We fly cameras over stadium pitches for broadcasters, and we own the winches, ropes and control desks. We need the flying unit itself: a carriage that hangs in four ropes and carries a gyro-stabilised pan, tilt and roll head.

1. Ten units a year. Aim for 30,000 euros each in parts and workshop time, without camera and lens.
2. It hangs from four 2.5 mm aramid ropes. Each ends in a potted eye, 9 mm thick and 16 mm wide, for an 8 mm pin. A winch pulls 940 N at full speed and up to 2400 N in a brake stop.
3. Ropes arrive from 10 degrees below to 60 degrees above the plane of their attachments. That plane leans up to 35 degrees in any direction, and the head must still hang upright.
4. Video and control come through single-mode fibre in one rope. Some venues need a separate signal cable, so give it an attachment too.
5. Payload is 4 kg: a box camera of 86 x 104 x 210 mm with 1/4-20 threads in its base and M4 threads in its top, and a zoom lens. The lens hood is 175 x 135 mm and ends 240 mm ahead of the camera body. The camera takes 12 V, 24 W.
6. Pan is endless. Tilt runs from straight up to straight down, roll at least 40 degrees each way. Speeds are 180, 180 and 120 degrees/s, reached within 0.5 s.
7. Seven hours on its own batteries at an average of 70 W, recharged without taking them out.
8. At most 24 kg complete with camera and lens, so that two people can rig it.
9. At most 1.6 m from top to lowest point in any camera pose, to suit our landing stands.
10. It works outdoors, in rain.

**Design reasoning**

**Upright under a leaning frame**

The ropes decide the top of the unit. If all four met at one point, nothing would resist the reaction when the head pans. So I spread them to the corners of a square frame, with pins 116 mm from the centre in both directions. Each corner has a swivel and a link, hinged square to each other. The link turns from 12 degrees below the frame's plane to 70 above it. Its clevis holds the rope's eye in line with both pivots, so the pull doesn't twist the link. A side lug carries a fifth link for the separate signal cable.

At 2400 N, an 8 mm pin in double shear sees 2400 / (2 x 50) = 24 MPa. A harder case is two opposite ropes pulling while the other two are slack. Each frame bar then takes 849 N across it, because half the pull meets it at 45 degrees. Where the window's corner radius begins, 67 mm from mid-bar, that would bend a section of 16 x 8 mm to 849 x 67 / 341 = 167 MPa. Aluminium 7075-T6 yields near 500 MPa, so an 8 mm plate would hold this pull.

A steep pull bends the plate the weak way. At 60 degrees it lifts the swivel's outer pin with 2078 N, up to 88 mm from the trunnion bracket. An 8 mm plate would see 2078 x 88 / 171 = 1069 MPa. So the frame is 16 mm thick between its lugs, for 2078 x 88 / 683 = 268 MPa. The lugs stay 8 mm to fit the swivels.

A head bolted rigidly to this frame would spend its tilt and roll travel on the frame's lean. Two powered levelling axes would cure that, but add motors, mass and cost. I use a passive cardan joint on four small sealed bearings, and let gravity hold the mast upright.

That needs balance. A dead weight on top would eat into the 24 kg, whereas batteries must fly anyway. Seven hours at 70 W is 490 Wh. Two packs of 14.4 V and 21 Ah hold 605 Wh, which leaves a reserve for cold and age. Their 4.3 kg sits 532 mm above the cardan and gives 2.3 kg m. The 4 kg of camera and lens, 548 mm below, gives 2.2 kg m. The rest of the head keeps the unit bottom-heavy, by about 110 mm on my estimate, with a slow swing of about 3 s. A longer mast would balance more, but the height limit is close.

The mast is a 28 mm tube with a 21 mm bore for the cables. I take 1 g sideways as the braking case. About 11 kg of head, 370 mm below the socket's mouth, gives 40 N m, or under 40 MPa at the thread root. Three dog screws lock each end of the mast. They carry the pan torque, and would hold the head if the thread failed.

**Turning the camera without play**

Endless pan rules out a cable that winds up, so a slip ring sits inside the pan spindle. It passes the drive supply, the 12 V, the control pair and one video channel. The housing turns on two 40 x 52 x 7 bearings, 25 mm apart. At 1 g sideways the head loads the lower one with about 1.1 kN, against a rating of 3.4 kN. The pan unit hangs on one self-locking nut, and if that came off, the whole head would fall. So a 46 mm steel plate under the spindle's end, wider than the 40 mm thread, stops a loose nut after 1 mm.

Below it, a single arm would be lighter but would carry the cradle as an overhang. I use two arms, milled as 20 x 40 mm channels from 7075, so that the tilt axis is held at both ends and the looms lie inside the channels.

For roll, a hub behind the camera would lengthen everything that swings under the pan unit. A bearing round the camera's waist keeps the cradle short. The opening for the body is 88 x 106 mm and measures 130 mm across its rounded corners, so a 139.7 mm bore leaves 4.6 mm of metal there.

The hood sets the drop to the tilt axis. With full roll and the lens steeply up, its corner reaches 286 mm above that axis, and up to 8 mm more when the camera sits foremost in its slots. With the pan unit's bottom cover 289 mm above the axis, a camera more than 3 mm forward would touch it. So the arms hold the cover's lowest face at 297 mm. I accept the 3 mm that are left because every extra millimetre of drop needs more counterweight.

The turning part has an inertia of about 0.25 kg m² about the pan axis. Reaching 180 degrees/s in 0.5 s takes 0.25 x 6.3 = 1.6 N m, plus friction. Direct-drive motors would avoid gears, but cost and weigh more at this torque. A 30 W motor with a 30:1 strain wave gearhead gives 0.9 N m, and a 24 to 96 tooth belt raises that to 3.6 N m. At full pan speed the motor turns at 30 x 120 = 3600 rpm. Tilt has less inertia and uses the same drive. Roll needs a wheel large enough to surround the camera, with 168 teeth. That gives more torque than roll needs, but one type of motor, pulley and driver board then serves all three axes, which helps the cost aim. Each axis has an absolute encoder on its output side, so belt stretch is measured. A gyro on the camera senses its attitude, and a board in the pan housing corrects the three axes by it.

The tilt drive is heavy and hangs on the left. I shift the lens axis 14 mm to the right and make the roll driver's box on the right arm of steel. On the camera, a steel trim weight offsets the lens and its grip. The base screws slide in slots to trim the tilt balance, so pan, tilt and roll can do without brakes.

**Ten a year, out in the rain**

No injection mould pays back at this volume. Brackets, housings and arms are milled, with corner radii that a normal cutter reaches. Sheet parts and lids are laser-cut, shafts are turned and the small covers are printed in PA12. Only the large drum cover over the batteries is vacuum formed, over a simple form. It is drafted 3 degrees to release.

The tilt case, side box and gyro box have sponge gaskets and drains. A rubber ring on the spindle throws water clear of the pan cover's neck, and the boards still need a varnish, which the model doesn't have yet. Cables cross the tilt axis in hanging loops. Only the roll motor's three phase wires pass through the pivot.

I build the pan unit first, then the cradle, and close the arms on it. Camera and looms follow, then the mast. The frame and cardan slide down the mast as one group, and the tray with its packs and cover goes on last. The pan unit's top cover is in two halves, so it comes off with the mast in place. The slip ring's tail unplugs so that the pan belt can be changed. The packs charge through a socket under the tray.

**What holds and what must be proved**

- Brake stop, 2400 N: missed at the lugs. My sums above cover the pins in shear and the frame, which sees 268 MPa under a steep pull. The 8 mm lugs see more. At their roots, 45 mm from the swivel's outer pin, it is 2078 x 45 / 224 = 417 MPa, and the step in thickness there adds to it. Across the bush's 10 mm hole only 11 mm of width is left, and 2078 x 32 / 117 = 567 MPa is past the yield. So the lugs must become wider or thicker, and the swivels' forks must follow. The same moment bends the lugs' pins, which I still have to work out. Then lugs, pins, bushes and swivels must be tested at this pull. The test must also measure the deceleration, since I summed the mast and pan bearing at 1 g.
- Rope angles: partly met. The links turn from 12 degrees below to 70 above. But at 35 degrees of lean, a rope 60 degrees above the plane on the raised side stands past upright and would touch the battery tray. The flight borders must exclude that. Will you set that border, or must the lugs move outward?
- Rope eyes: met at nominal size, with a 9.1 mm slot for the 9 mm eye and an 8 mm pin. The eyes' tolerances must be checked against that 0.1 mm, and against the 0.05 mm left behind the 16 mm width.
- Lean of 35 degrees: met. It is 40 and 50 about one axis, 50 each way about the other, and 39 toward a corner. No stop enforces the 39, so the flight borders must.
- Upright head: met in steady flight, missed after hard stops, because nothing damps the cardan.
- Fibre and separate signal cable: met, with a sealed fibre plug and the fifth link.
- Payload: met. The camera sits on its own base threads, and a 40 W supply gives its 12 V.
- Travel: met over the full trim of the camera's slots, nearly 8 mm each way. Pan is endless, tilt 90 up and 100 down, roll 45 each way. With the camera foremost, the hood passes only 3 mm under the pan unit.
- Speed and 0.5 s: to be tested, since the inertia is estimated. The steadiness of the picture must be tested too.
- Seven hours: met on rated capacity, 605 Wh against 490. Charging in place: met.
- Mass: not shown yet. I estimate about 22 kg, and cables and the parts on the boards may add up to 1 kg. That is close to the 24 kg allowed, so the first complete unit must be weighed.
- Height: met, 1.44 m to the hood at the worst pose, and under 1.56 m to the lowest cable loop.
- Rain: to be tested. The roll belt runs in the open.
- Cost: not costed. Shared drives and the absence of injection moulds serve it.

Besides the lugs, two weak spots remain. The cardan has no damper, so the mast will swing after hard stops. Both its axes need viscous dampers, and buffers must keep a swinging yoke off the swivels. I still have to work out how strong the dampers must be to calm the swing without passing the frame's lean to the mast, where they fit, and how the buffers meet the yoke at any pan angle. A 2.5 mm rope may break at only three to six times the winches' running pull, so rope and winch must be rated together before it flies over people. A brake stop leaves only 1.2 to 2.4 times, so it needs a stronger rope or softer winch brakes.

**Open points**

Not yet in the model that follows:
- Holding up its release: dampers, buffers, stronger lugs, varnish on the boards.
- Holding up flight over people: rope or brakes.
- Awaiting your answer: the flight border or the lugs' place.

design.py (build123d, millimetres) builds the pieces and their assembly, and ends with product, the parts list, where each made piece names the folder of its shop programs. Its other words: bodies: what moves as one, the first standing still; joins: how the copies of a body hold; joints: a tree, each at 0 in the pose drawn; stops: copies that meet at the end of a range; couples: gears, screws, belts and cables; cables: drawn only; order: each copy with the way it comes from, and how far; show: about six seconds of the product at work; stands: false if it is held, hung or bolted down; mounted: what a wall, door or bench holds; part_of: the larger machine; yearly: how many are made in a year; spec: the ratings, loads, sizes and flows of such a product; drives: what moves each axis; tools: tool points with their payload; harnesses: wires and cables with their ends, holds and runs, cut to length. Part 1 of 4:

FILE: design.py
"""Flying unit of a four-rope stadium camera: rope frame, cardan, mast with battery tray, and a gyro-stabilised pan, tilt and roll head."""

from functools import cache
from math import asin, copysign, cos, degrees, pi, radians, sin, tan
from typing import NamedTuple

from build123d import *


# ---- Pose and skeleton
CARDAN_Z = 702.5
LEAN, PAN, TILT, ROLL = 34, 10, 18, 7
TILT_DROP = 548  # cardan centre to tilt axis
ROLL_SHIFT = 14  # the lens axis lies right of the pan axis, against the weight of the tilt drive
OUTER_RANGE, INNER_RANGE, TILT_UP, TILT_DOWN, ROLL_RANGE = (-40, 50), 50, 90, 100, 45  # toward the side lug, the frame must stop short of the yoke

# ---- Threads and screws: ISO 261 coarse pitch, ISO 273 clearance, ISO 4762 heads
PITCH = {2.5: 0.45, 3: 0.5, 4: 0.7, 5: 0.8, 6: 1}
CLEAR = {2.5: 2.9, 3: 3.4, 4: 4.5, 5: 5.5, 6: 6.6}
CAP_HEAD = {2.5: 4.5, 3: 5.5, 4: 7, 5: 8.5, 6: 10, 6.35: 9.5}
LEAD_IN = 0.4
PIN_PRESS = 0.02  # holes for m6 pins are reamed so much under size

# ---- Bearings: bore, outside, width (ISO 15; the roll bearing is of the inch series)
CARDAN_BEARING, TILT_BEARING, PAN_BEARING, ROLL_BEARING = (10, 22, 6), (20, 32, 7), (40, 52, 7), (139.7, 152.4, 6.35)
SEAT_FITS = {CARDAN_BEARING: -0.02, PAN_BEARING: -0.04, TILT_BEARING: 0.01, ROLL_BEARING: 0.08}  # pressed: P7; slid in and clamped: H7, F8
INNER_RING = 3.8  # an inner ring is so much larger than its bore

# ---- Rope frame and links
FRAME_HALF, FRAME_WINDOW, FRAME_WINDOW_R, FRAME_T = 114, 98, 31, 8
BAR_T, BAR_CORNER = 16, 14.4  # between its lugs the frame is thicker, downward
AXIS_RISE = 14  # the cardan's axes above both plates
LUG_AT, LUG_R, SIDE_LUG = 116, 10.5, (206, -80)
SIDE_LUG_EDGE = [(FRAME_HALF, -103), (169, -54), (178, SIDE_LUG[1] - LUG_R), (SIDE_LUG[0], SIDE_LUG[1] - LUG_R), (SIDE_LUG[0], SIDE_LUG[1] + LUG_R), (186, SIDE_LUG[1] + LUG_R), (186, -30), (FRAME_HALF, -17)]
PIN_D, PIN_L, PIN_THREAD, PIN_NUT_H = 8, 20, 6, 9  # ISO 7379 shoulder screw: the shoulder passes both cheeks, and a DIN 6926 nut seats on its end
BUSH_D, BUSH_L, BUSH_FLANGE, BUSH_FLANGE_T = 10, 7.5, 15, 1  # ISO 3547, PTFE lined
THRUST_T, WAVE_GAP, FORK_PLAY = 1.6, 0.65, 0.05  # a wave washer on a nylon one takes up the tolerance of the milled faces, so that nothing rattles
SWIVEL_PINS, SWIVEL_CROTCH, SWIVEL_HALF = 32, 13.5, PIN_L / 2
SWIVEL_SLOT = FORK_PLAY + BUSH_FLANGE_T + FRAME_T + THRUST_T + WAVE_GAP
SWIVEL_SHIFT = (SWIVEL_SLOT - FRAME_T) / 2 - BUSH_FLANGE_T - FORK_PLAY
LINK_L, LINK_H, LINK_NECK, LINK_ANCHOR = 102, 20, 13, 30
RING_AT, RING_D, RING_BORE, RING_W, RING_SCREW_ANGLES, RING_GROOVE = (78, 30), 56, 44, 24, (255, 285), (53, 16, 19)
TERMINAL_L, TERMINAL_D, TERMINAL_EYE, TERMINAL_T, ROPE_D = 30, 8, 16, 9, 2.5
CLEVIS_SLOT, CLEVIS_CROTCH = TERMINAL_T + 0.1, LINK_ANCHOR - TERMINAL_EYE / 2 - 0.05
SWIVEL_RANGE, LINK_RISE, LINK_DROOP = 92, 70, 12  # until the forks' crotches meet
SWIVEL_RANGES = [(-135 - SWIVEL_RANGE, -135 + SWIVEL_RANGE), (-45 - SWIVEL_RANGE, 0), (45 - SWIVEL_RANGE, 45 + SWIVEL_RANGE), (135 - SWIVEL_RANGE, 135 + SWIVEL_RANGE), (-78, 86)]  # the side lug and its link stop two of them sooner
LINK_POSES = [((-LUG_AT, -LUG_AT), -151, 21), ((LUG_AT, -LUG_AT), -50, 13), ((LUG_AT, LUG_AT), 10, 60), ((-LUG_AT, LUG_AT), 174, 40), (SIDE_LUG, 84, 12)]  # lug, heading, rise

# ---- Cardan
PLATE_HALF, PLATE_R, PLATE_T, PLATE_WINDOW = 92, 26, 4, (104, 100)
COLUMN_AT, COLUMN_D, COLUMN_PITCH, CORNER_HOLE, CORNER_HOLE_D, OVAL, OVAL_AT, OVAL_PITCH = 78, 19, 21.5, (71, 68), 26, (31, 19), 68.5, 36
BLOCK_T, BRACKET_L, BRACKET_CREST, BLOCK_L, BLOCK_CREST, BLOCK_END = 12, 120, 10, 100, 17, 6
BLOCK_SCREWS, BLOCK_DOWELS = (-22, 22), (-36, 36)
OUTER_BRACKET_AT, BLOCK_AT, INNER_BRACKET_AT = 112, 91, 65  # their outer faces
TRUNNION_THREAD, TRUNNION_L = 14, OUTER_BRACKET_AT - BLOCK_AT
CARDAN_BUFFER_D, CARDAN_BUFFER_L, CARDAN_BUFFER_AT, CARDAN_PIN_D, CARDAN_PIN_L, HORN_R, HORN_FOOT = 20, 14, 51, 8, 32, 8, 33
HUB_L, HUB_W, HUB_H, HUB_BOSS_D, HUB_BOSS_H = 2 * (INNER_BRACKET_AT - TRUNNION_L), 40, 28, 38, 8
EAR_W, EAR_REACH, CLAMP_AT, SLIT, CLAMP_PLAY = 20, 37, 31, 2, 0.1
STAY_T, STAY_BEND_R, STAY_KNEE, STAY_TOP, STAY_SLANT, STAY_SCREW = 2.5, 3, 86, 148, 18, 15
COLLAR_D, COLLAR_H, COLLAR_SCREW, COLLAR_CLAMPS = 44, 56, (9, 15.5), (-16, -42)

# ---- Mast and tray
MAST_D, MAST_BORE, MAST_FOOT, TRAY_Z = 28, 21, -104, 480
MAST_PITCH, MAST_NOSE_L, MAST_FLATS, MAST_FLATS_L, MAST_FLATS_AT = 1.5, 13, 26, 14, 520
SOCKET_D, SOCKET_DEPTH, SOCKET_THREAD, SOCKET_LOCK, PILOT_D, PILOT_L = 34, 32, 19, 27, 25, 10
DOG_D, DOG_L, DOG_SCREW_L = 2.5, 2, 6  # ISO 4028, M4. Three dogs pin each end of the mast: they take the pan torque, and the head's weight should the thread fail
MAST_BUFFER_D, MAST_BUFFER_L, MAST_BUFFER_Z = 37, 28, -70
FLANGE_D, FLANGE_T, FLANGE_H, FLANGE_SCREW_R = 62, 7, 40, 25
TRAY_D, TRAY_T, COVER_H, COVER_SKIRT, COVER_R, COVER_DRAFT, COVER_WALL = 336, 3, 115, 8, 22, 3, 2.2
PACK, PACK_AT, STRAP_W, STRAP_T, STRAP_FOOT = (80, 170, 90), 95, 36, 1.5, 22
PAD_FREE, PAD_FITTED = 6, 4  # foam under each pack
POST_AT, POST_D = (58, 122), 10
CONVERTER, CONVERTER_AT, SUPPLY, SUPPLY_AT, POWER_AT, SWITCH_AT, FIBRE_PORT = (76, 80, 44), -105, (56, 40, 22), 135, 72, (34, -38), (20, -85)
CHARGE_AT = (41, 20)

# ---- Drives, the same on the three axes but for the tilt motor's tail
MOTOR_D, GEARHEAD_D, MOTOR_L, GEARHEAD_L, MOTOR_PILOT, MOTOR_SCREW_R, SHAFT_D, SHAFT_L, SHAFT_FLAT = 30, 32, 68, 26, 16, 13, 8, 23, 0.5
MOTOR_PLATE_T, MOTOR_PLATE_SCREW, MOTOR_HOLE = 3, 23, 35
BELT_PITCH, BELT_W, BELT_LAND, BELT_BACK, BELT_TOOTH_D, GROOVE_D, GROOVE_SINK, TIP_R = 3, 9, 0.38, 0.8, 1.7, 1.85, 0.35, 0.35  # HTD 3M
PULLEY_TEETH, WHEEL_TEETH, ROLL_TEETH, BELT_TEETH, ROLL_BELT_TEETH = 24, 96, 168, 113, 181  # 8 of a pulley's teeth are in mesh, on roll 6
TEETH_AT, TEETH_W = 5, 10  # from the motor's face
PAN_MOTOR_ANGLE, TILT_MOTOR_ANGLE, ROLL_MOTOR_ANGLE = 210, 58, -42
KEY_D, KEY_RISE = 4, 2.5
READER, READER_SCREW, READER_GAP, ENCODER_W, ENCODER_LIFT = (16, 28, 9), (10, 10), 0.3, 9, 1
PAN_ENCODER, TILT_ENCODER, ROLL_ENCODER = (40, 61), (25, 41), (140, 152)

# ---- Boards: length, width
DRIVER_BOARD, STABILISER_BOARD, GYRO_BOARD, POWER_BOARD = (56, 42), (96, 46), (56, 38), (92, 64)
BOARD_T, BOARD_INSET, BOARD_RISE = 1.6, 3.5, 5

# ---- Pan unit, from the underside of the housing's floor
DECK_Z, PAN_L, PAN_W, PAN_CORNER, PAN_RIM, PAN_SKIRT, WALL, FLOOR = -212, 220, 114, 16, 47, 7, 3, 4
PAN_BOSS_D, PAN_BOSS_H, PAN_LEDGE, PAN_LUG, PAN_COVER_SCREW = 60, 32, 84, 119, (91, 49)
STABILISER_AT, PAN_DRIVER_AT, PAN_LEAD_HOLE = (57.5, 0), (-57, 22), (95, -31)
SPINDLE_TOP, SPINDLE_END, SPINDLE_BORE, PAN_NUT_AT, PAN_KEY_AT = MAST_FOOT + SOCKET_DEPTH - DECK_Z, -19, 23, -7, -3
CATCH_D, CATCH_T = 46, 1
SLIP_AT = SPINDLE_END - CATCH_T  # the nut catch lies between spindle and slip ring
SLIP_D, SLIP_L, SLIP_FLANGE, SLIP_SCREW_R, SLIP_ROTOR_D, SLIP_ROTOR_L = 22, 42, 2.5, 15.5, 10, 13
PAN_NUT, TILT_NUT = (58, 11), (32, 9.6)  # self-locking, of the ISO 2982 sizes KM8 and KM4
SHELL, TOP_COVER_H, TOP_COVER_FALL, HUMP, HUMP_AT, NECK_D, NECK_BORE, NECK_H = 2, 25.5, 4, (56, 52, 31), (-70, -29), 43, 36, 73
COVER_PLAY, DRIP_T, DRIP_H, SEAM_RISE, PAN_SEAM = 0.3, 1.5, 3, 1.5, (27, 1.5, 0.6)  # the housing's seam: height, width, depth
SENSOR_AT, SENSOR_ANGLE, SENSOR_L, SENSOR_LEAD_HOLE = 65, -50, 14, (92, -10)
BOTTOM_COVER_H, POD_H, POD_REACH, POD_SPAN = 30, 32, 140, (-24, 50)
MAGNET, SLINGER, DRAIN_D = (3, 2), (33, 4), 3
EYE_THREAD, EYE_SHANK, EYE_AT, EYE_R = 5, 8, 24, 6
LANYARD_D, LANYARD_SLANT = 4, 40
COIL_R, COIL_PITCH, COIL_TURNS = 15, 5, 3.75  # the lanyard's coil, behind the pan housing
GASKET_T, GASKET_GAP = 1, 0.7  # closed-cell sponge under each lid

# ---- Yoke, from the tilt axis
ARM_OUT, ARM_W, ARM_DEPTH, ARM_WALL, ARM_SLANT, ARM_ELBOW, ARM_TIP, ARM_STUB_H = 222, 20, 40, 3, 24, 182, 30, 22
ARM_TOP = TILT_DROP + DECK_Z + PAN_RIM
ARM_SHOULDER = ARM_OUT - (ARM_TOP - ARM_ELBOW) * tan(radians(ARM_SLANT))
ARM_SLOPE_L = (ARM_TOP - ARM_ELBOW) / cos(radians(ARM_SLANT))
ARM_SCREWS = [(x, y) for x in (90, 100) for y in (-13.5, 13.5)]
CHANNEL_START, CHANNEL_END, CHANNEL_R, DUCT_D = 4, 40, 5.5, 14
PERF_PITCH, FLANGE_PERF_D, WEB_PERF_D, WEB_PERF_AT = 13, 5, 10, 8
PIVOT_SCREWS = [(x, y) for x in (-13, 13) for y in (-21, 21)]
CASE_OUTLINE = [(-25, -60), (25, -60), (54, -29), (54, 8), (60, 34), (60, 93), (-46, 93), (-54, 85), (-54, -29)]
CASE_H, LID_T, CASE_MOTOR_FACE, TILT_DRIVER_AT, CASE_LEAD_HOLE, CASE_BUS_HOLE, CASE_MOTOR_LEAD_HOLE = 43, 2, 19, (-16, 52), (-26, 26.5), (0, 81), (25, 83)
CASE_LID_SCREWS = [(-23, -55), (23, -55), (49, -27), (55, 30), (55, 88), (-44, 88), (-49, -27)]
DRUM_HALF, DRUM_CORNER, DRUM_H, DRUM_SCREWS = 41, 18, 47, [(x * side, y) for side in (1, -1) for x, y in ((34, -6), (12, -34))]
CASE_MOTOR_HOLE = 37  # a sponge ring closes it
TILT_RIB, TILT_BUFFER_R, TILT_OVERRUN = (38, 5), 33, 17  # the buffers stand 2 degrees past the range
STOP_BOSS_D, STOP_BOSS_H, STOP_PIN_D, TILT_PIN_L, BUFFER_D, BUFFER_L = 13, 9.5, 6, 20, 12, 10
TILT_NUT_AT, TILT_KEY_AT, STUB_END = 29, 20, 41
STUB_FLANGE_D, STUB_FLANGE_T, STUB_BORE, STUB_PILOT, STUB_COLLAR = 46, 4, 13, 16, 23.5
CIRCLIP_GROOVE, CIRCLIP_T = (19, 1.3), 1.2  # DIN 471, 20 mm
STUB_SCREWS = [(x, y) for x in (-10, 10) for y in (-15, 15)]
SIDE_BOX, SIDE_BOX_AT, BOX_WALL, GUIDE_D, GUIDE_L, GUIDE_AT = (50, 100, 33), 105, 2.5, 9, 155, (0, 26)
SIDE_BOX_SCREWS, PORT_D, BOX_FOOT, GUIDE_SPIGOT, LOWER_PORTS = [(-10, -26), (-10, 39)], 8, 10, 8.5, [(8, 15), (-8, 15)]
UPPER_PORT, GLAND_THREAD, BUS_CABLE_D, GUIDE_GROOVE = (0, 16), 12, 4, (8, -82, -80)
LOOM_ROWS = [(62, 32, 12), (72, 39, 30), (90, 40, 34), (125, 40, 32), (170, 40, 33), (200, 39, 28), (214, 34, 16)]  # along the arm, width, height

# ---- Cradle, from the roll axis; z points along the lens
CRADLE_HALF, BRACKET_START, BRACKET_H, BRACKET_DEPTH, EAR_END, EAR_H = 183, 103, 48, 30, 130, 40
EAR_SCREWS, EAR_HOLES, EAR_HOLE_D, BRACKET_HOLES = [(108, -14), (108, 14), (124, 0)], [(119, -13), (119, 13), (112, 0)], 10, [(168, -13), (168, 13), (164, 0)]
ROLL_RING_R, ROLL_FRONT, ROLL_BACK, RETAINER_SCREW_R, ROLL_STOP = 83, 6, -8, 79.6, (92, 6)
ROLL_READER_ANGLE, ROLL_SPIGOT, ROLL_TIE, ROLL_WHEEL_SCREWS, HUB_WINDOW = -12, 1.5, (90, -39), [(x, y) for x in (-55, 55) for y in (-24, 24)], (88, 106, 9)
CAMERA, CAMERA_FRONT, CAMERA_R = (86, 104, 210), 26, 8
CAMERA_BACK = CAMERA_FRONT - CAMERA[2]
SLED_W, SLED_T, SLED_SCREW, CAMERA_SCREWS = 50, 14, 16, (-45, -85)
TRIPOD_D, TRIPOD_PITCH, TRIPOD_DEPTH, TRIPOD_SCREW_L = 6.35, 1.27, 5.5, 9.5  # ISO 1222: the screws stand 4.5 out of the plate
WEIGHT, WEIGHT_WINDOW, WEIGHT_NOSE, WEIGHT_AT, WEIGHT_SCREW = (166, 38, 25), (90, 25), 18, 58, 9
TAIL_W, TAIL_T, TAIL_SHIFT, TAIL_END, TAIL_HOLE_D = 40, 3, 11, -152, 10
ROD_D, ROD_WALL, ROD_AT, ROD_FRONT, ROD_L = 15, 2, (50, 79), 120, 256  # 15 mm accessory rods
BRIDGE_T, BRIDGE_TOP, BRIDGES, BRIDGE_SCREW = 16, 91, (-34, -122), 29
GYRO_BOX, GYRO_BOX_AT, GYRO_BOX_SCREW, GYRO_NOSE = (46, 76, 34), (-9, -126), 7, 12
LENS_RINGS = {"Iris": (68, 43, 55), "Zoom": (78, 71, 97), "Focus": (96, 141, 187)}  # diameter, from, to
HOOD, HOOD_FRONT, HOOD_BACK, BARREL_D = (175, 135), 266, 223, 122
GRIP_ROWS = [(41, 34, 66), (53, 50, 92), (101, 58, 102), (151, 52, 94), (173, 34, 62)]  # along the lens, width, height


# ---- Drawing aids
class Holes(NamedTuple):
    """Like holes that go into a face. kind: drill, flat (flat-bottomed), tap, ream or bore."""

    face: Plane
    points: list
    d: float
    depth: float
    kind: str = "drill"
    blind: bool = False
    fine: float = 0
    sink: float = 0
    point: float = 140

    @property
    def pitch(self):
        return self.fine or PITCH[self.d]

    @property
    def drill_d(self):
        return round(self.d - 0.21, 1) if self.kind == "ream" else round(self.d - (self.pitch if self.kind == "tap" else 0), 2)

    @property
    def drill_depth(self):
        return self.depth + (3 * self.pitch if self.blind and self.kind == "tap" else 0)


UP, DOWN = (Align.CENTER, Align.CENTER, Align.MIN), (Align.CENTER, Align.CENTER, Align.MAX)
CUT, CENTRE = Mode.SUBTRACT, [(0, 0)]


def polar(r, angle):
    return r * cos(radians(angle)), r * sin(radians(angle))


def circle_of(r, count, start=0):
    return [polar(r, start + 360 * k / count) for k in range(count)]


def corners(x, y, at=(0, 0)):
    return [(at[0] + i * x, at[1] + j * y) for i in (-1, 1) for j in (-1, 1)]


def both_sides(points):
    return [(side * x, y) for side in (1, -1) for x, y in points]


def level(z):
    return Plane.XY.offset(z)


def from_top(z, points, *sizes, **more):
    return Holes(level(z), points, *sizes, **more)


def from_below(z, points, *sizes, **more):
    return Holes(Plane((0, 0, z), (1, 0, 0), (0, 0, -1)), [(x, -y) for x, y in points], *sizes, **more)


def from_side(angle, distance, points, *sizes, **more):
    """Holes in the upright face that looks toward angle; their points are (to the right, z) as one faces it."""
    return Holes(Plane((*polar(distance, angle), 0), (*polar(1, angle + 90), 0), (*polar(1, angle), 0)), points, *sizes, **more)


def seats(holes, rise=0):
    return [holes.face.location * Pos(x, y, rise) for x, y in holes.points]


def drill(*sets):
    """Cuts holes in the part that is being built."""
    for h in sets:
        with Locations(*seats(h)):
            Cylinder(h.d / 2, h.depth, align=DOWN, mode=CUT)
            if h.sink:
                Cone(h.d / 2 - 0.1, h.sink / 2, (h.sink - h.d) / 2 + 0.1, align=DOWN, mode=CUT)
            if h.drill_depth > h.depth:
                Cylinder(h.drill_d / 2, h.drill_depth, align=DOWN, mode=CUT)
        if h.blind and h.kind in ("drill", "tap", "ream"):
            with Locations(*seats(h, -h.drill_depth)):
                Cone(0, h.drill_d / 2, h.drill_d / 2 / tan(radians(h.point / 2)), align=DOWN, mode=CUT)


def pad(sketch, start, end, mode=Mode.ADD, on=Plane.XY):
    """Extrudes a sketch between two heights over a plane, in the part that is being built."""
    extrude(sketch.moved(on.offset(start).location), amount=end - start, dir=on.z_dir, mode=mode)


def discs(points, d):
    with BuildSketch() as s, Locations(*points):
        Circle(d / 2)
    return s.sketch


def oblong(w, h, r=0, points=CENTRE, turn=0):
    with BuildSketch() as s, Locations(*points):
        RectangleRounded(w, h, r, turn) if r else Rectangle(w, h, turn)
    return s.sketch


def outline(points, r=0):
    clockwise = sum(a[0] * b[1] - a[1] * b[0] for a, b in zip(points, [*points[1:], points[0]])) < 0
    with BuildSketch() as s:
        Polygon(*(points[::-1] if clockwise else points), align=None)
        if r:
            fillet(s.vertices(), r)
    return s.sketch


def octagon(length, width, corner, r=0, inset=0):
    x, y, c = length / 2 - inset, width / 2 - inset, corner - inset * (2 - 2**0.5)
    return outline([(x - c, -y), (x, c - y), (x, y - c), (x - c, y), (c - x, y), (-x, y - c), (-x, c - y), (c - x, -y)], r)


def inner_corners(sketch):
    found = []
    for face in sketch.faces():
        for v in face.vertices():
            at = Vector(v)
            ways = [e.tangent_at(t) * (1 - 2 * t) for e in face.edges() for t in (0, 1) if (e.position_at(t) - at).length < 1e-4]
            if (middle := ways[0] + ways[1]).length > 0.05 and not face.is_inside(at + middle.normalized() * 0.05):
                found.append(v)
    return found


def pocket(room, islands, r):
    """A room less its bosses, with the radius that the cutter leaves in each corner."""
    with BuildSketch() as s:
        add(room)
        for island in islands:
            add(island, mode=CUT)
        offset(amount=-r)
        offset(amount=r)
    return s.sketch


def turned(*profile):
    """A round body through (diameter, z) points."""
    with BuildPart() as part:
        revolve(outline([(d / 2, z) for d, z in profile]).moved(Plane.XZ.location).faces(), Axis.Z)
    return part.part


def sleeve(bore, d, start, end):
    return turned((bore, start), (d, start), (d, end), (bore, end))


def hexagon(across):
    with BuildSketch() as s:
        RegularPolygon(across / 2, 6, major_radius=False)
    return s.sketch


def bent_strip(points, thickness, radius):
    """The edge of a bent strip, from the corners of its middle line."""
    with BuildSketch() as s:
        with BuildLine() as middle:
            FilletPolyline(*points, radius=radius + thickness / 2)
        trace(middle.line, thickness)
    return s.sketch


def board_holes(size, at=(0, 0), across=False):
    length, width = size[::-1] if across else size
    return corners(length / 2 - BOARD_INSET, width / 2 - BOARD_INSET, at)


# ---- Rope frame and links
LUGS = [pose[0] for pose in LINK_POSES]
FRAME_HOLES = [from_below(0, LUGS, BUSH_D, FRAME_T, "ream", sink=BUSH_D + 2 * BUSH_FLANGE_T),
               from_top(FRAME_T, corners(BLOCK_SCREWS[1], OUTER_BRACKET_AT - BLOCK_T / 2), CLEAR[4], BAR_T),
               from_top(FRAME_T, corners(BLOCK_DOWELS[1], OUTER_BRACKET_AT - BLOCK_T / 2), 3.1, BAR_T)]


def rope_frame_outline():
    with BuildSketch() as s:
        Rectangle(2 * FRAME_HALF, 2 * FRAME_HALF)
        for turn in (45, -45):
            SlotCenterToCenter(2 * LUG_AT * 2**0.5, 2 * LUG_R, turn)
        add(outline(SIDE_LUG_EDGE))
        add(discs([SIDE_LUG], 2 * LUG_R))
        fillet(s.vertices().sort_by_distance((*SIDE_LUG_EDGE[-1], 0))[0], 22)
        fillet(inner_corners(s.sketch_local), 4)
        RectangleRounded(2 * FRAME_WINDOW, 2 * FRAME_WINDOW, FRAME_WINDOW_R, mode=CUT)
    return s.sketch


def make_rope_frame():
    with BuildPart() as part:
        pad(rope_frame_outline(), 0, FRAME_T)
        with BuildSketch(level(FRAME_T - BAR_T)):  # the bars, clear of the swivels' forks
            add(octagon(2 * FRAME_HALF, 2 * FRAME_HALF, BAR_CORNER))
            RectangleRounded(2 * FRAME_WINDOW, 2 * FRAME_WINDOW, FRAME_WINDOW_R, mode=CUT)
        extrude(amount=BAR_T - FRAME_T)
        drill(*FRAME_HOLES)
    return part.part


SWIVEL_HOLES = [from_below(-SWIVEL_HALF, CENTRE, PIN_D + 0.02, PIN_L, "ream"), from_side(-90, SWIVEL_HALF, [(SWIVEL_PINS, 0)], PIN_D + 0.02, PIN_L, "ream")]


@cache
def make_swivel():
    """Two forks, square to each other. The link's fork has a flat crotch, which is its stop."""
    side, run = 2 * SWIVEL_HALF, SWIVEL_PINS + SWIVEL_HALF
    with BuildPart() as part:
        with BuildSketch():
            Circle(SWIVEL_HALF)
            Rectangle(run + 1, side, align=(Align.MIN, Align.CENTER))
            add(oblong(2 * side, SWIVEL_SLOT, 0, [(SWIVEL_PINS - SWIVEL_CROTCH + side, 0)]), mode=CUT)
        extrude(amount=SWIVEL_HALF, both=True)
        with BuildSketch(Plane.XZ):
            with Locations((SWIVEL_PINS, 0)):
                Circle(SWIVEL_HALF)
                Rectangle(run + 1, side, align=(Align.MAX, Align.CENTER))
            add(oblong(2 * side, SWIVEL_SLOT, 3.2, [(SWIVEL_CROTCH - side, 0)]), mode=CUT)
        extrude(amount=side, both=True, mode=Mode.INTERSECT)
        drill(*SWIVEL_HOLES)
    return part.part


RING_SCREWS = [polar((RING_D + RING_BORE) / 4, angle) for angle in RING_SCREW_ANGLES]
BLADE_T = (PIN_L - CLEVIS_SLOT) / 2
LINK_HOLES = [from_below(-FRAME_T / 2, CENTRE, BUSH_D, FRAME_T, "ream", sink=BUSH_D + 2 * BUSH_FLANGE_T), from_below(-PIN_L / 2, [(LINK_ANCHOR, 0)], PIN_D + 0.02, PIN_L, "ream"),
              from_below(CLEVIS_SLOT / 2, [(RING_AT[0] + x, RING_AT[1] + y) for x, y in RING_SCREWS], CLEAR[3], BLADE_T)]
RING_HOLES = from_below(0, RING_SCREWS, 3, 12, "tap", True)


def on_crotch(rise, *places):
    """The link's points that lie on the swivel's crotch at this rise."""
    x, y = polar(SWIVEL_CROTCH, 180 - rise)
    return [(x + u, y + v) for u, v in (polar(place, 90 - rise) for place in places)]


@cache
def make_rope_link():
    """A clevis holds the rope's terminal in line with both pivots; one cheek runs on as the blade that carries the ring.
    Heel and nub lie flat on the swivel's crotch, so that a slack link falls neither on the yoke nor into the cardan"""
    half, slot = LINK_H / 2, CLEVIS_SLOT / 2
    with BuildPart() as part:
        with BuildSketch() as side:
            add(outline([*on_crotch(-LINK_DROOP, -8, -1), polar(SWIVEL_CROTCH - 0.5, 150), *on_crotch(LINK_RISE, 1, 8), (LINK_NECK - 4, half), (LINK_L, half), (LINK_L, -half), (0, -half)]))
            fillet(inner_corners(side.sketch_local), 4)
            fillet(side.vertices().group_by(Axis.X)[-1], 2)
        extrude(amount=FRAME_T / 2, both=True)
        with BuildSketch() as cheek:
            add(side.sketch)
            split(bisect_by=Plane.YZ.offset(LINK_NECK))
        extrude(cheek.sketch, amount=PIN_L / 2, both=True)
        pad(oblong(LINK_L, 2 * LINK_H, 0, [(CLEVIS_CROTCH + LINK_L / 2, 0)]), -slot, slot, CUT)
        with BuildSketch() as beyond_eye:
            add(oblong(LINK_L, 2 * LINK_H, 0, [(LINK_ANCHOR + LINK_L / 2, 0)]))
            add(discs([(LINK_ANCHOR, 0)], LINK_H), mode=CUT)
        pad(beyond_eye.sketch, -PIN_L / 2, 0, CUT)
        drill(*LINK_HOLES)
    return part.part


@cache
def make_fibre_ring():
    """Stores the spare fibre behind the rope's terminal. The turns of fibre are left out"""
    with BuildPart() as part:
        add(sleeve(RING_BORE, RING_D, 0, RING_W))
        chamfer(part.edges().filter_by(GeomType.CIRCLE).group_by(Axis.Z)[-1], 1)
        add(sleeve(RING_GROOVE[0], RING_D + 1, *RING_GROOVE[1:]), mode=CUT)
        drill(RING_HOLES)
    return part.part


# ---- Cardan
PLATE_HOLES = [from_top(PLATE_T, corners(at, BLOCK_AT - BLOCK_T / 2) + corners(INNER_BRACKET_AT - BLOCK_T / 2, at), d, PLATE_T) for at, d in ((BLOCK_SCREWS[1], CLEAR[4]), (BLOCK_DOWELS[1], 3.1))]
FOOT_SCREWS = from_side(-90, AXIS_RISE, [(x, -BLOCK_T / 2) for x in BLOCK_SCREWS], 4, 10, "tap", True)
FOOT_DOWELS = from_side(-90, AXIS_RISE, [(x, -BLOCK_T / 2) for x in BLOCK_DOWELS], 3 - PIN_PRESS / 2, 7, "ream", True)
TRUNNION_HOLE = from_top(0, CENTRE, TRUNNION_THREAD, BLOCK_T, "tap", fine=1)


def bearing_seat(face, bearing):
    return Holes(face, CENTRE, round(bearing[1] + SEAT_FITS[bearing], 2), bearing[2], "bore", True, sink=bearing[1] + 2 * LEAD_IN)


ARCH_RISE = BRACKET_CREST + AXIS_RISE - BLOCK_END
ARCH_R = (BRACKET_L**2 / 4 + ARCH_RISE**2) / (2 * ARCH_RISE)
ARCH_DROP = ARCH_R - BRACKET_CREST
BUFFER_LANDING = degrees(asin(((ARCH_R + CARDAN_BUFFER_D / 2) ** 2 - CARDAN_BUFFER_AT**2 - ARCH_DROP**2) / (2 * CARDAN_BUFFER_AT * ARCH_DROP)))  # a buffer on the bracket's arch stands so far above the axis
BLOCK_SEAT = bearing_seat(level(0), CARDAN_BEARING)
BLOCK_PINS = from_top(0, [polar(CARDAN_BUFFER_AT, BUFFER_LANDING - OUTER_RANGE[0]), polar(CARDAN_BUFFER_AT, 180 - BUFFER_LANDING - OUTER_RANGE[1])], CARDAN_PIN_D - PIN_PRESS, BLOCK_T, "ream")


def cardan_plate_outline():
    with BuildSketch() as s:
        RectangleRounded(2 * PLATE_HALF, 2 * PLATE_HALF, PLATE_R)
        RectangleRounded(*PLATE_WINDOW, 6, mode=CUT)
        with GridLocations(2 * COLUMN_AT, COLUMN_PITCH, 2, 5):
            Circle(COLUMN_D / 2, mode=CUT)
        with Locations(*corners(*CORNER_HOLE)):
            Circle(CORNER_HOLE_D / 2, mode=CUT)
        with GridLocations(OVAL_PITCH, 2 * OVAL_AT, 3, 2):
            SlotOverall(*OVAL, mode=CUT)
    return s.sketch


def make_cardan_plate():
    with BuildPart() as part:
        pad(cardan_plate_outline(), 0, PLATE_T)
        drill(*PLATE_HOLES)
    return part.part


@cache
def make_trunnion_bracket():
    x, y = BRACKET_L / 2, BLOCK_END - AXIS_RISE
    with BuildPart() as part:
        with BuildSketch():
            with BuildLine():
                Polyline((-x, y), (-x, -AXIS_RISE), (x, -AXIS_RISE), (x, y))
                ThreePointArc((x, y), (0, BRACKET_CREST), (-x, y))
            make_face()
        extrude(amount=BLOCK_T, dir=(0, 0, -1))
        drill(TRUNNION_HOLE, FOOT_SCREWS, FOOT_DOWELS)
    return part.part


def cardan_block(side):
    with BuildPart() as part:
        pad(side, -BLOCK_T, 0)
        pad(discs(CENTRE, CARDAN_BEARING[1] - 4), -BLOCK_T, 0, CUT)
        drill(BLOCK_SEAT, FOOT_SCREWS, FOOT_DOWELS)
    return part.part


def block_outline():
    half = [(BLOCK_L / 2, -AXIS_RISE), (BLOCK_L / 2, BLOCK_END - AXIS_RISE), (9, BLOCK_CREST)]
    with BuildSketch() as side:
        add(outline(half + [(-x, y) for x, y in half[::-1]]))
        fillet(side.vertices().group_by(Axis.Y)[-1], 7)
    return side.sketch


def make_bearing_block():
    return cardan_block(block_outline())


def make_stop_block():
    """The rear bearing block. Its two horns carry the outer cardan's buffers, and the mast swings between them."""
    with BuildSketch() as side:
        add(block_outline())
        for x, y in BLOCK_PINS.points:
            foot = copysign(HORN_FOOT, x), HORN_R - AXIS_RISE + 1
            SlotCenterPoint(((x + foot[0]) / 2, (y + foot[1]) / 2), (x, y), 2 * HORN_R)
        fillet(inner_corners(side.sketch_local), 4.2)
    with BuildPart() as part:
        add(cardan_block(side.sketch))
        drill(BLOCK_PINS)
    return part.part


TRUNNION_TIP, TRUNNION_KEY = TRUNNION_L + CARDAN_BEARING[2], 6
TRUNNION_PROFILE = [(9, TRUNNION_TIP), (10, TRUNNION_TIP - 0.5), (10, TRUNNION_L), (TRUNNION_THREAD - 1.4, TRUNNION_L), (TRUNNION_THREAD, TRUNNION_L - 0.7), (TRUNNION_THREAD, 0)]


@cache
def make_trunnion():
    """A pivot screw: it is run in until the bearing has no play, and anaerobic thread lock holds it there."""
    with BuildPart() as part:
        add(turned((TRUNNION_KEY - 0.1, TRUNNION_TIP), *TRUNNION_PROFILE, (TRUNNION_KEY - 0.1, 0)))
        pad(hexagon(TRUNNION_KEY), 0, TRUNNION_TIP, CUT)
    return part.part


def clamp_holes(heights):
    jaw = (EAR_W - SLIT) / 2
    return [from_side(0, EAR_W / 2, [(CLAMP_AT, z) for z in heights], CLEAR[5], jaw), from_side(180, EAR_W / 2, [(-CLAMP_AT, z) for z in heights], 5, jaw, "tap")]


def with_clamp_ear(body):
    with BuildSketch() as s:
        add(body)
        add(oblong(EAR_W, EAR_REACH, 1, [(0, EAR_REACH / 2)]))
        fillet(inner_corners(s.sketch_local), 6.5)
    return s.sketch


HUB_SEATS = [bearing_seat(from_side(angle, HUB_L / 2, CENTRE, 0, 0).face, CARDAN_BEARING) for angle in (0, 180)]
HUB_ROOMS = [Holes(seat.face, CENTRE, CARDAN_BEARING[1] - 4, 22, "flat", True) for seat in HUB_SEATS]
HUB_STAY_SCREWS = [Holes(seat.face, [(-STAY_SCREW, 0), (STAY_SCREW, 0)], 3, 7, "tap", True) for seat in HUB_SEATS]
HUB_BORE = from_top(HUB_H / 2 + HUB_BOSS_H, CENTRE, MAST_D + CLAMP_PLAY, HUB_H + HUB_BOSS_H, "bore", sink=MAST_D + 1)
HUB_CLAMP, COLLAR_CLAMP = clamp_holes([0]), clamp_holes(COLLAR_CLAMPS)
COLLAR_HOLES = [from_top(0, CENTRE, MAST_D + CLAMP_PLAY, COLLAR_H, "bore", sink=MAST_D + 1), from_top(0, corners(*COLLAR_SCREW), 3, 7, "tap", True)]


def make_mast_hub():
    with BuildPart() as part:
        pad(with_clamp_ear(oblong(HUB_L, HUB_W, 1)), -HUB_H / 2, HUB_H / 2)
        pad(discs(CENTRE, HUB_BOSS_D), HUB_H / 2, HUB_H / 2 + HUB_BOSS_H)
        pad(oblong(SLIT, EAR_REACH, 0, [(0, EAR_REACH / 2)]), -HUB_H, HUB_H, CUT)
        drill(HUB_BORE, *HUB_SEATS, *HUB_ROOMS, *HUB_STAY_SCREWS, *HUB_CLAMP)
    return part.part


def make_mast_collar():
    with BuildPart() as part:
        pad(with_clamp_ear(discs(CENTRE, COLLAR_D)), -COLLAR_H, 0)
        pad(oblong(SLIT, EAR_REACH, 0, [(0, EAR_REACH / 2)]), -COLLAR_H, 0, CUT)
        drill(*COLLAR_HOLES, *COLLAR_CLAMP)
    return part.part


STAY_X = (HUB_L + STAY_T) / 2
STAY_LINE = [(STAY_X, -HUB_H / 2), (STAY_X, STAY_KNEE), (STAY_X - (STAY_TOP - STAY_KNEE) * tan(radians(STAY_SLANT)), STAY_TOP), (3, STAY_TOP)]
STAY_EYE, STAY_NOTCH = CARDAN_BEARING[1] - 4, MAST_D + 0.6


@cache
def make_mast_stay():
    """One side of the tapered stirrup. Its foot caps the hub's bearing."""
    with BuildPart() as part:
        pad(bent_strip(STAY_LINE, STAY_T, STAY_BEND_R), -HUB_W / 2, HUB_W / 2, on=Plane.XZ)
        foot, top = HUB_L / 2 + STAY_T, STAY_TOP + STAY_T / 2
        drill(from_side(0, foot, CENTRE, STAY_EYE, STAY_T), from_side(0, foot, HUB_STAY_SCREWS[0].points, CLEAR[3], STAY_T))
        drill(from_top(top, CENTRE, STAY_NOTCH, STAY_T), from_top(top, corners(*COLLAR_SCREW)[2:], CLEAR[3], STAY_T))
    return part.part


# ---- Mast and tray
MAST_L = TRAY_Z - FLANGE_H + SOCKET_DEPTH - MAST_FOOT
MAST_END = [(PILOT_D - 0.6, 0), (PILOT_D - 0.04, 0.3), (PILOT_D - 0.04, MAST_NOSE_L), (MAST_D, MAST_NOSE_L + 1.5)]
SOCKET_BORE = MAST_D - MAST_PITCH
SOCKET_PROFILE = [(SOCKET_BORE, 0), (SOCKET_BORE, SOCKET_DEPTH - PILOT_L), (PILOT_D, SOCKET_DEPTH - PILOT_L + 1), (PILOT_D, SOCKET_DEPTH)]
FLANGE_PROFILE = [(SOCKET_D, -FLANGE_H), (SOCKET_D, -FLANGE_T - 2), (SOCKET_D + 4, -FLANGE_T), (FLANGE_D, -FLANGE_T), (FLANGE_D, 0)]
FLANGE_SCREWS = from_top(0, circle_of(FLANGE_SCREW_R, 4, 45), 4, FLANGE_T, "tap")


def lock_holes(outside, bore, heights, d, kind):
    return [from_side(angle, outside / 2, [(0, z) for z in heights], d, (outside - bore) / 2 + 0.3, kind) for angle in (90, 210, 330)]


FLANGE_LOCKS = lock_holes(SOCKET_D, PILOT_D, [SOCKET_LOCK - FLANGE_H], 4, "tap")
MAST_LOCKS = lock_holes(PILOT_D, MAST_BORE, [SOCKET_DEPTH - SOCKET_LOCK, MAST_L - SOCKET_DEPTH + SOCKET_LOCK], DOG_D + 0.1, "drill")  # drilled through the sockets, once these are tight


def mast_socket(mouth, inward):
    """The room for the mast's end: thread, pilot bore and the floor that it seats on."""
    profile = [(0, 0), (MAST_D, 0), (MAST_D, SOCKET_THREAD), (SOCKET_BORE, SOCKET_THREAD), *SOCKET_PROFILE[1:], (0, SOCKET_DEPTH)]
    return turned(*[(d, mouth + inward * z) for d, z in profile])


def make_mast():
    with BuildPart() as part:
        add(turned((MAST_BORE, 0), *MAST_END, *[(d, MAST_L - z) for d, z in MAST_END[::-1]], (MAST_BORE, MAST_L)))
        pad(oblong(4, MAST_D, 0, both_sides([(MAST_FLATS / 2 + 2, 0)])), MAST_FLATS_AT - MAST_FLATS_L / 2, MAST_FLATS_AT + MAST_FLATS_L / 2, CUT)  # for a spanner
        drill(*MAST_LOCKS)
    return part.part


def make_tray_flange():
    with BuildPart() as part:
        add(turned((MAST_BORE, -FLANGE_H), *FLANGE_PROFILE, (MAST_BORE + 4, 0), (MAST_BORE, -2)))
        add(mast_socket(-FLANGE_H, 1), mode=CUT)
        drill(FLANGE_SCREWS, *FLANGE_LOCKS)
    return part.part


STRAP_SCREW = PACK[1] / 2 + STRAP_FOOT - 8
UNIT_SCREWS = both_sides([(CONVERTER[0] / 2 + 6, CONVERTER_AT), (SUPPLY[0] / 2 + 6, SUPPLY_AT)])
TRAY_TAPS = [from_top(TRAY_T, UNIT_SCREWS, 3, TRAY_T, "tap"), from_top(TRAY_T, board_holes(POWER_BOARD, (0, POWER_AT)), 2.5, TRAY_T, "tap")]
STRAP_HALF = [(PACK[1] / 2 + STRAP_FOOT, STRAP_T / 2), (PACK[1] / 2 + STRAP_T, STRAP_T / 2), (PACK[1] / 2 + STRAP_T, PAD_FITTED + PACK[2] - STRAP_T / 2)]
STRAP_LINE = [(-x, z) for x, z in STRAP_HALF] + STRAP_HALF[::-1]
POST_HOLES = [from_top(COVER_H, CENTRE, 4, 10, "tap", True), from_below(0, CENTRE, 4, 10, "tap", True)]


def tray_outline():
    with BuildSketch() as s:
        Circle(TRAY_D / 2)
        Circle(MAST_BORE / 2 + 5, mode=CUT)
        add(discs(FLANGE_SCREWS.points + corners(*POST_AT), CLEAR[4]), mode=CUT)
        add(discs(corners(PACK_AT, STRAP_SCREW), 5.4), mode=CUT)  # M4 clinch nuts
        add(discs([FIBRE_PORT], 20), mode=CUT)
        add(discs([CHARGE_AT], CHARGE_THREAD + 0.2), mode=CUT)
        add(oblong(19.2, 12.9, 0, [SWITCH_AT]), mode=CUT)
        add(oblong(50, 58, 10, corners(PACK_AT, 38)), mode=CUT)  # the packs' pads close these windows
    return s.sketch


def make_tray():
    with BuildPart() as part:
        pad(tray_outline(), 0, TRAY_T)
        drill(*TRAY_TAPS)
    return part.part


@cache
def make_battery_strap():
    with BuildPart() as part:
        pad(bent_strip(STRAP_LINE, STRAP_T, STRAP_T), -STRAP_W / 2, STRAP_W / 2, on=Plane.XZ)
        drill(from_top(STRAP_T, both_sides([(STRAP_SCREW, 0)]), CLEAR[5], STRAP_T))
    return part.part


@cache
def make_cover_post():
    with BuildPart() as part:
        Cylinder(POST_D / 2, COVER_H, align=UP)
        drill(*POST_HOLES)
    return part.part


COVER_HOLES = from_top(COVER_H + COVER_WALL, corners(*POST_AT), CLEAR[5], COVER_WALL)


def cover_form(grow, foot):
    """The drum that the upper cover is drawn over, grown by a wall."""
    radius = lambda z: TRAY_D / 2 + 3 + grow - z * tan(radians(COVER_DRAFT))
    with BuildPart() as part:
        add(turned((0, foot), (2 * radius(foot), foot), (2 * radius(COVER_H + grow), COVER_H + grow), (0, COVER_H + grow)))
        fillet(part.edges().filter_by(GeomType.CIRCLE).sort_by(Axis.Z)[-1], COVER_R + grow)
    return part.part


def make_upper_cover():
    with BuildPart() as part:
        add(cover_form(COVER_WALL, -COVER_SKIRT))
        add(cover_form(0, -COVER_SKIRT - 1), mode=CUT)
        drill(COVER_HOLES)
    return part.part


# ---- Belt drives
def pitch_r(teeth):
    return teeth * BELT_PITCH / (2 * pi)


def tip_d(teeth):
    return 2 * (pitch_r(teeth) - BELT_LAND)


def centres(teeth, belt_teeth):
    """The distance at which a stock belt is taut on a wheel and the motor's pulley."""
    big, small, c = pitch_r(teeth), pitch_r(PULLEY_TEETH), belt_teeth
    for _ in range(20):
        a = asin((big - small) / c)
        c -= (2 * c * cos(a) + big * (pi + 2 * a) + small * (pi - 2 * a) - belt_teeth * BELT_PITCH) / (2 * cos(a))
    return c


def grooves(teeth, top):
    return from_top(top, circle_of(tip_d(teeth) / 2 - GROOVE_SINK, teeth), GROOVE_D, TEETH_W)


@cache
def toothed(teeth):
    """The HTD form: round grooves that run out into the radii of the teeth's tips."""
    with BuildSketch() as tooth:
        Circle(tip_d(teeth) / 2)
        add(discs(grooves(teeth, 0).points[:2], GROOVE_D), mode=CUT)
        fillet(tooth.vertices(), TIP_R)
    one_pitch = tooth.edges().sort_by(SortBy.LENGTH)[:-1].sort_by(Axis.Y)[:4]
    with BuildSketch() as s:
        make_face([edge.rotate(Axis.Z, 360 * k / teeth) for k in range(teeth) for edge in one_pitch])
    return s.sketch


def motor_feet(at, turn):
    return [(at[0] + x, at[1] + y) for x, y in circle_of(MOTOR_PLATE_SCREW, 2, turn)]


def reader_feet(encoder, angle):
    x, y = polar(encoder[1] / 2 + READER_GAP + READER_SCREW[0], angle)
    return [(x + u, y + v) for u, v in circle_of(READER_SCREW[1], 2, angle + 90)]


PAN_MOTOR = polar(centres(WHEEL_TEETH, BELT_TEETH), PAN_MOTOR_ANGLE)
TILT_MOTOR = polar(centres(WHEEL_TEETH, BELT_TEETH), TILT_MOTOR_ANGLE)
ROLL_MOTOR = polar(centres(ROLL_TEETH, ROLL_BELT_TEETH), ROLL_MOTOR_ANGLE)
MOTOR_SCREWS = circle_of(MOTOR_SCREW_R, 4, 45)
MOTOR_PLATE_HOLES = from_top(MOTOR_PLATE_T, MOTOR_SCREWS, CLEAR[3], MOTOR_PLATE_T, sink=6.8)


def motor_plate_outline():
    with BuildSketch() as s:
        add(octagon(2 * MOTOR_PLATE_SCREW + 11, GEARHEAD_D, 12, 3))
        Circle(MOTOR_PILOT / 2 + 0.1, mode=CUT)
        with Locations(*motor_feet((0, 0), 0)):
            SlotCenterToCenter(3, CLEAR[3], -45, mode=CUT)  # they tension the belt
    return s.sketch


@cache
def make_motor_plate():
    with BuildPart() as part:
        pad(motor_plate_outline(), 0, MOTOR_PLATE_T)
        drill(MOTOR_PLATE_HOLES)
    return part.part


def keyway(bore):
    return oblong(bore / 2 + KEY_RISE, KEY_D, 0, [(bore / 4 + KEY_RISE / 2, 0)])


PAN_WHEEL_H, TILT_WHEEL_H = TEETH_AT + TEETH_W, CASE_MOTOR_FACE + TEETH_AT + TEETH_W
PAN_WHEEL_BORE = from_top(-PAN_NUT_AT, CENTRE, PAN_BEARING[0], -PAN_NUT_AT, "bore")
TILT_WHEEL_BORE = from_top(TILT_NUT_AT, CENTRE, TILT_BEARING[0], TILT_NUT_AT, "bore")


def make_pan_wheel():
    """It stands still on the spindle. Its nose, at z = 0, bears on the lower bearing."""
    with BuildPart() as part:
        pad(toothed(WHEEL_TEETH), TEETH_AT, PAN_WHEEL_H)
        pad(discs(CENTRE, PAN_NUT[0] + 20), 1.5, TEETH_AT)
        pad(discs(CENTRE, PAN_BEARING[0] + 3.5), 0, 1.5)
        pad(discs(CENTRE, PAN_NUT[0] + 14), -PAN_NUT_AT, PAN_WHEEL_H, CUT)
        pad(keyway(PAN_BEARING[0]), 0, PAN_WHEEL_H, CUT)
        drill(PAN_WHEEL_BORE)
    return part.part


def make_tilt_wheel():
    """The rib behind the teeth meets the tilt buffers. A driver reaches the encoder cover's screws through the windows."""
    back = TILT_WHEEL_H - TEETH_W
    with BuildPart() as part:
        pad(toothed(WHEEL_TEETH), back, TILT_WHEEL_H)
        with BuildSketch(level(back)) as hub:
            Circle(16)
            add(oblong(TILT_RIB[1], TILT_RIB[0], 2, [(0, -TILT_RIB[0] / 2)]))
            fillet(inner_corners(hub.sketch_local), 6.5)
        extrude(amount=-13)
        pad(discs(CENTRE, STUB_COLLAR), 0, back)
        pad(discs(CENTRE, TILT_NUT[0] + 10), TILT_NUT_AT, TILT_WHEEL_H, CUT)
        pad(discs(circle_of(32, 5, 90), 16), back, TILT_WHEEL_H, CUT)
        pad(keyway(TILT_BEARING[0]), 0, TILT_NUT_AT, CUT)
        drill(TILT_WHEEL_BORE)
    return part.part


# ---- Pan unit
SPINDLE_COLLAR = PAN_BOSS_H + ENCODER_W
SPINDLE_LOWER = [(PAN_BEARING[0] - 2, SPINDLE_END), (PAN_BEARING[0], SPINDLE_END + 1), (PAN_BEARING[0], SPINDLE_COLLAR), (46, SPINDLE_COLLAR), (46, SPINDLE_COLLAR + 4)]
SPINDLE_UPPER = [(SOCKET_D - 2, SPINDLE_TOP), (SOCKET_D, SPINDLE_TOP - 1), (SOCKET_D, SPINDLE_COLLAR + 10), SPINDLE_LOWER[-1]]
SPINDLE_KEY = from_side(0, PAN_BEARING[0] / 2, [(0, PAN_KEY_AT)], KEY_D - PIN_PRESS, 4, "ream", True)
SPINDLE_MAGNET = from_side(-90, SOCKET_D / 2, [(0, PAN_RIM + SENSOR_AT)], MAGNET[0] + 0.1, MAGNET[1] + 0.2, blind=True)
SPINDLE_LOCKS = lock_holes(SOCKET_D, PILOT_D, [SPINDLE_TOP - SOCKET_LOCK], 4, "tap")
SPINDLE_GRIP = from_side(0, SOCKET_D / 2, [(0, SPINDLE_TOP - SOCKET_DEPTH - 15)], 4.2, 3.5, blind=True)  # for a pin spanner, DIN 1810 B
SPINDLE_STEP = SPINDLE_END + SLIP_L + 20
SLIP_SCREWS = from_below(SPINDLE_END, circle_of(SLIP_SCREW_R, 3, 60), 3, 7, "tap", True)

def make_spindle():
    with BuildPart() as part:
        add(turned((MAST_BORE, SPINDLE_END), *SPINDLE_LOWER, *SPINDLE_UPPER[-2::-1], (MAST_BORE, SPINDLE_TOP)))
        add(mast_socket(SPINDLE_TOP, -1), mode=CUT)
        drill(from_below(SPINDLE_END, CENTRE, SPINDLE_BORE, SPINDLE_STEP - SPINDLE_END, blind=True), SPINDLE_KEY, SPINDLE_MAGNET, SPINDLE_GRIP, *SPINDLE_LOCKS, SLIP_SCREWS)
    return part.part


def make_nut_catch():
    """Wider than the pan nut's thread, it keeps a loose nut on the spindle. The slip ring's screws hold it."""
    with BuildPart() as part:
        pad(lid_outline(discs(CENTRE, CATCH_D), SLIP_SCREWS.points), 0, CATCH_T)
        pad(discs(CENTRE, SPINDLE_BORE), 0, CATCH_T, CUT)
    return part.part


PAN_SPACER = (PAN_BEARING[0] + 0.1, PAN_BEARING[0] + 3.5, PAN_BOSS_H - 2 * PAN_BEARING[2])


def make_pan_spacer():
    """Between the inner rings. It is faced to suit the housing's shoulders, so that the nut does not load the balls"""
    return sleeve(*PAN_SPACER[:2], 0, PAN_SPACER[2])


def make_encoder_spacer():
    """Lifts the pan encoder's ring clear of the outer ring and the housing"""
    return sleeve(*PAN_SPACER[:2], 0, ENCODER_LIFT)


LEDGE_H = PAN_RIM - ARM_STUB_H
PAN_SEATS = [bearing_seat(level(PAN_BOSS_H), PAN_BEARING), bearing_seat(from_below(0, CENTRE, 0, 0).face, PAN_BEARING)]
PAN_ARM_SCREWS = from_top(LEDGE_H, both_sides(ARM_SCREWS), 5, 10, "tap", True)
PAN_TOP_SCREWS = from_top(PAN_RIM, corners(*PAN_COVER_SCREW), 3, 7, "tap", True)
PAN_BOTTOM_SCREWS = from_below(-PAN_SKIRT, corners(*PAN_COVER_SCREW), 3, 7, "tap", True)
PAN_BOARD_SCREWS = from_below(0, board_holes(STABILISER_BOARD, STABILISER_AT, True) + board_holes(DRIVER_BOARD, PAN_DRIVER_AT, True), 2.5, FLOOR, "tap")
PAN_READER_SCREWS = from_top(PAN_BOSS_H, reader_feet(PAN_ENCODER, 90), 3, 7, "tap", True)
PAN_MOTOR_SCREWS = from_below(0, motor_feet(PAN_MOTOR, 0), 3, FLOOR, "tap")
PAN_EYE = Holes(Plane(((PAN_L - PAN_CORNER) / 2, (PAN_W - PAN_CORNER) / 2, 10), (-1, 1, 0), (1, 1, 0)), CENTRE, EYE_THREAD, EYE_SHANK + 1.5, "tap", True)
PAN_HOLES = [*PAN_SEATS, PAN_ARM_SCREWS, PAN_TOP_SCREWS, PAN_BOTTOM_SCREWS, PAN_BOARD_SCREWS, PAN_READER_SCREWS, PAN_MOTOR_SCREWS, from_below(0, [PAN_LEAD_HOLE], DUCT_D, FLOOR)]


def pan_outline(inset=0):
    return octagon(PAN_L, PAN_W, PAN_CORNER, max(6 - inset, 2), inset)


def make_pan_housing():
    room, posts = oblong(PAN_L - 2 * WALL, PAN_W - 2 * WALL), oblong(30, 30, 4, corners(PAN_COVER_SCREW[0] + 11, PAN_COVER_SCREW[1] + 11))
    ledges = oblong(40, ARM_DEPTH, 3, both_sides([(PAN_LEDGE + 20, 0)]))
    posts += oblong(30, 30, 8, [(PAN_L / 2 - 6, PAN_W / 2 - 6)])  # round the lanyard's eye
    with BuildPart() as part:
        pad(pan_outline(), -PAN_SKIRT, PAN_RIM)
        with BuildSketch(level(2)) as lugs:  # gussets under the arms' shoulders
            add(pan_outline())
            RectangleRounded(2 * PAN_LUG, ARM_DEPTH, 2)
            fillet(inner_corners(lugs.sketch_local), 6.5)
        extrude(amount=LEDGE_H - 4)
        tower = [discs(CENTRE, PAN_BOSS_D), oblong(READER[1] + 2, PAN_W / 2, 0, [(0, PAN_W / 4)])]
        pad(pocket(room, [posts], 6.5), PAN_BOSS_H, PAN_RIM, CUT)
        pad(pocket(room, [posts, *tower], 6.5), LEDGE_H, PAN_BOSS_H, CUT)
        pad(pocket(room, [posts, ledges, *tower], 6.5), FLOOR, LEDGE_H, CUT)
        pad(oblong(30, ARM_DEPTH + 0.1, 0, both_sides([(PAN_L / 2, 0)])), LEDGE_H, PAN_RIM, CUT)  # the notches set the arms in line
        pad(pocket(room, [posts], 6.5), -PAN_SKIRT, 0, CUT)
        pad(discs(CENTRE, PAN_BEARING[1] - 4), 0, PAN_BOSS_H, CUT)
        pad(discs([PAN_MOTOR], MOTOR_HOLE), 0, FLOOR, CUT)
        pad(oblong(PAN_L, 2 * PAN_SEAM[2], 0, [(0, -PAN_W / 2), (0, PAN_W / 2)]), PAN_SEAM[0], sum(PAN_SEAM[:2]), CUT)
        drill(*PAN_HOLES, PAN_EYE)
    return part.part


SENSOR_HOLE = from_side(SENSOR_ANGLE, NECK_D / 2 + 4, [(0, SENSOR_AT)], 5.3, 9)


def roof(inset):
    slope = Plane((0, 0, TOP_COVER_H - 5 - inset)).rotated((0, TOP_COVER_FALL, 0))
    with BuildPart() as part:
        loft([octagon(PAN_L, PAN_W, PAN_CORNER, 6 - inset, inset + step).face().moved(Pos(0, 0, z)) for step, z in ((0, 0), (9, TOP_COVER_H + 8))], ruled=True)
        split(bisect_by=slope, keep=Keep.BOTTOM)
    return part.part


def hump(inset):
    with BuildPart() as part:
        pad(oblong(HUMP[0] - 2 * inset, HUMP[1] - 2 * inset, 12 - inset, [HUMP_AT]), 0, HUMP[2] - inset)
        fillet(part.edges().group_by(Axis.Z)[-1], 4 - inset)
    return part.part


def seam_strip(rise, start, end):
    """Stands so far proud of roof and neck, between two places along y."""
    with BuildPart() as part:
        add(roof(-rise))
        pad(discs(CENTRE, NECK_D + 2 * rise), 0, NECK_H - 3)
        pad(oblong(2 * PAN_L, end - start, 0, [(0, (start + end) / 2)]), 0, NECK_H, Mode.INTERSECT)
    return part.part


def top_cover_half(side, seam):
    """The halves draw off to front and rear with the mast in place. The drip edge sets each on the housing."""
    screws = PAN_TOP_SCREWS.points
    with BuildPart() as part:
        add(roof(0))
        add(hump(0))
        pad(discs(CENTRE, NECK_D), 0, NECK_H)
        chamfer(part.edges().group_by(Axis.Z)[-1], 2)
        pad(pan_outline(-COVER_PLAY - DRIP_T), -DRIP_H, DRIP_T)
        pad(oblong(2 * PAN_L, PAN_W, 0, [(0, -side * (PAN_W - COVER_PLAY) / 2)]), -DRIP_H, NECK_H, CUT)
        add(seam)
        with BuildPart(mode=CUT):
            add(roof(SHELL))
            add(hump(SHELL))
            pad(discs(screws, 12), 0, NECK_H, CUT)
        pad(pan_outline(-COVER_PLAY), -DRIP_H, 0, CUT)
        pad(oblong(2 * PAN_L, ARM_DEPTH + 1), -DRIP_H, 0, CUT)
        pad(discs(CENTRE, NECK_BORE), 0, NECK_H, CUT)  # a gap seal round the spindle, which also shuts in the mast's set screws
        pad(oblong(7, 20, 3.4, corners(PAN_COVER_SCREW[0], PAN_COVER_SCREW[1] + 6.5)), 3, NECK_H, CUT)
        drill(from_top(3, screws, CLEAR[3] + 0.4, 3))
    return part.part


def make_pan_top_cover():
    """The front half. Its cap laps over the rear half's standing seam."""
    with BuildPart() as cap:
        add(seam_strip(SEAM_RISE + COVER_PLAY + DRIP_T, -SHELL, SHELL + 1))
        add(seam_strip(SEAM_RISE + COVER_PLAY, -COVER_PLAY / 2, SHELL + 2), mode=CUT)
        pad(oblong(2 * PAN_L, PAN_W), 0, DRIP_T + COVER_PLAY, CUT)
    with BuildPart() as part:
        add(top_cover_half(-1, cap.part))
        pad(oblong(24, 12, 2, [(HUMP_AT[0] + 3, 18)]), HUMP[1] / 2 - HUMP_AT[1] - 0.6, PAN_W, CUT, Plane.XZ)
        pad(discs(SENSOR_HOLE.points, 10), -7, 0, on=SENSOR_HOLE.face)
        pad(discs([SENSOR_LEAD_HOLE], 4), 0, NECK_H, CUT)
        drill(SENSOR_HOLE)
    return part.part
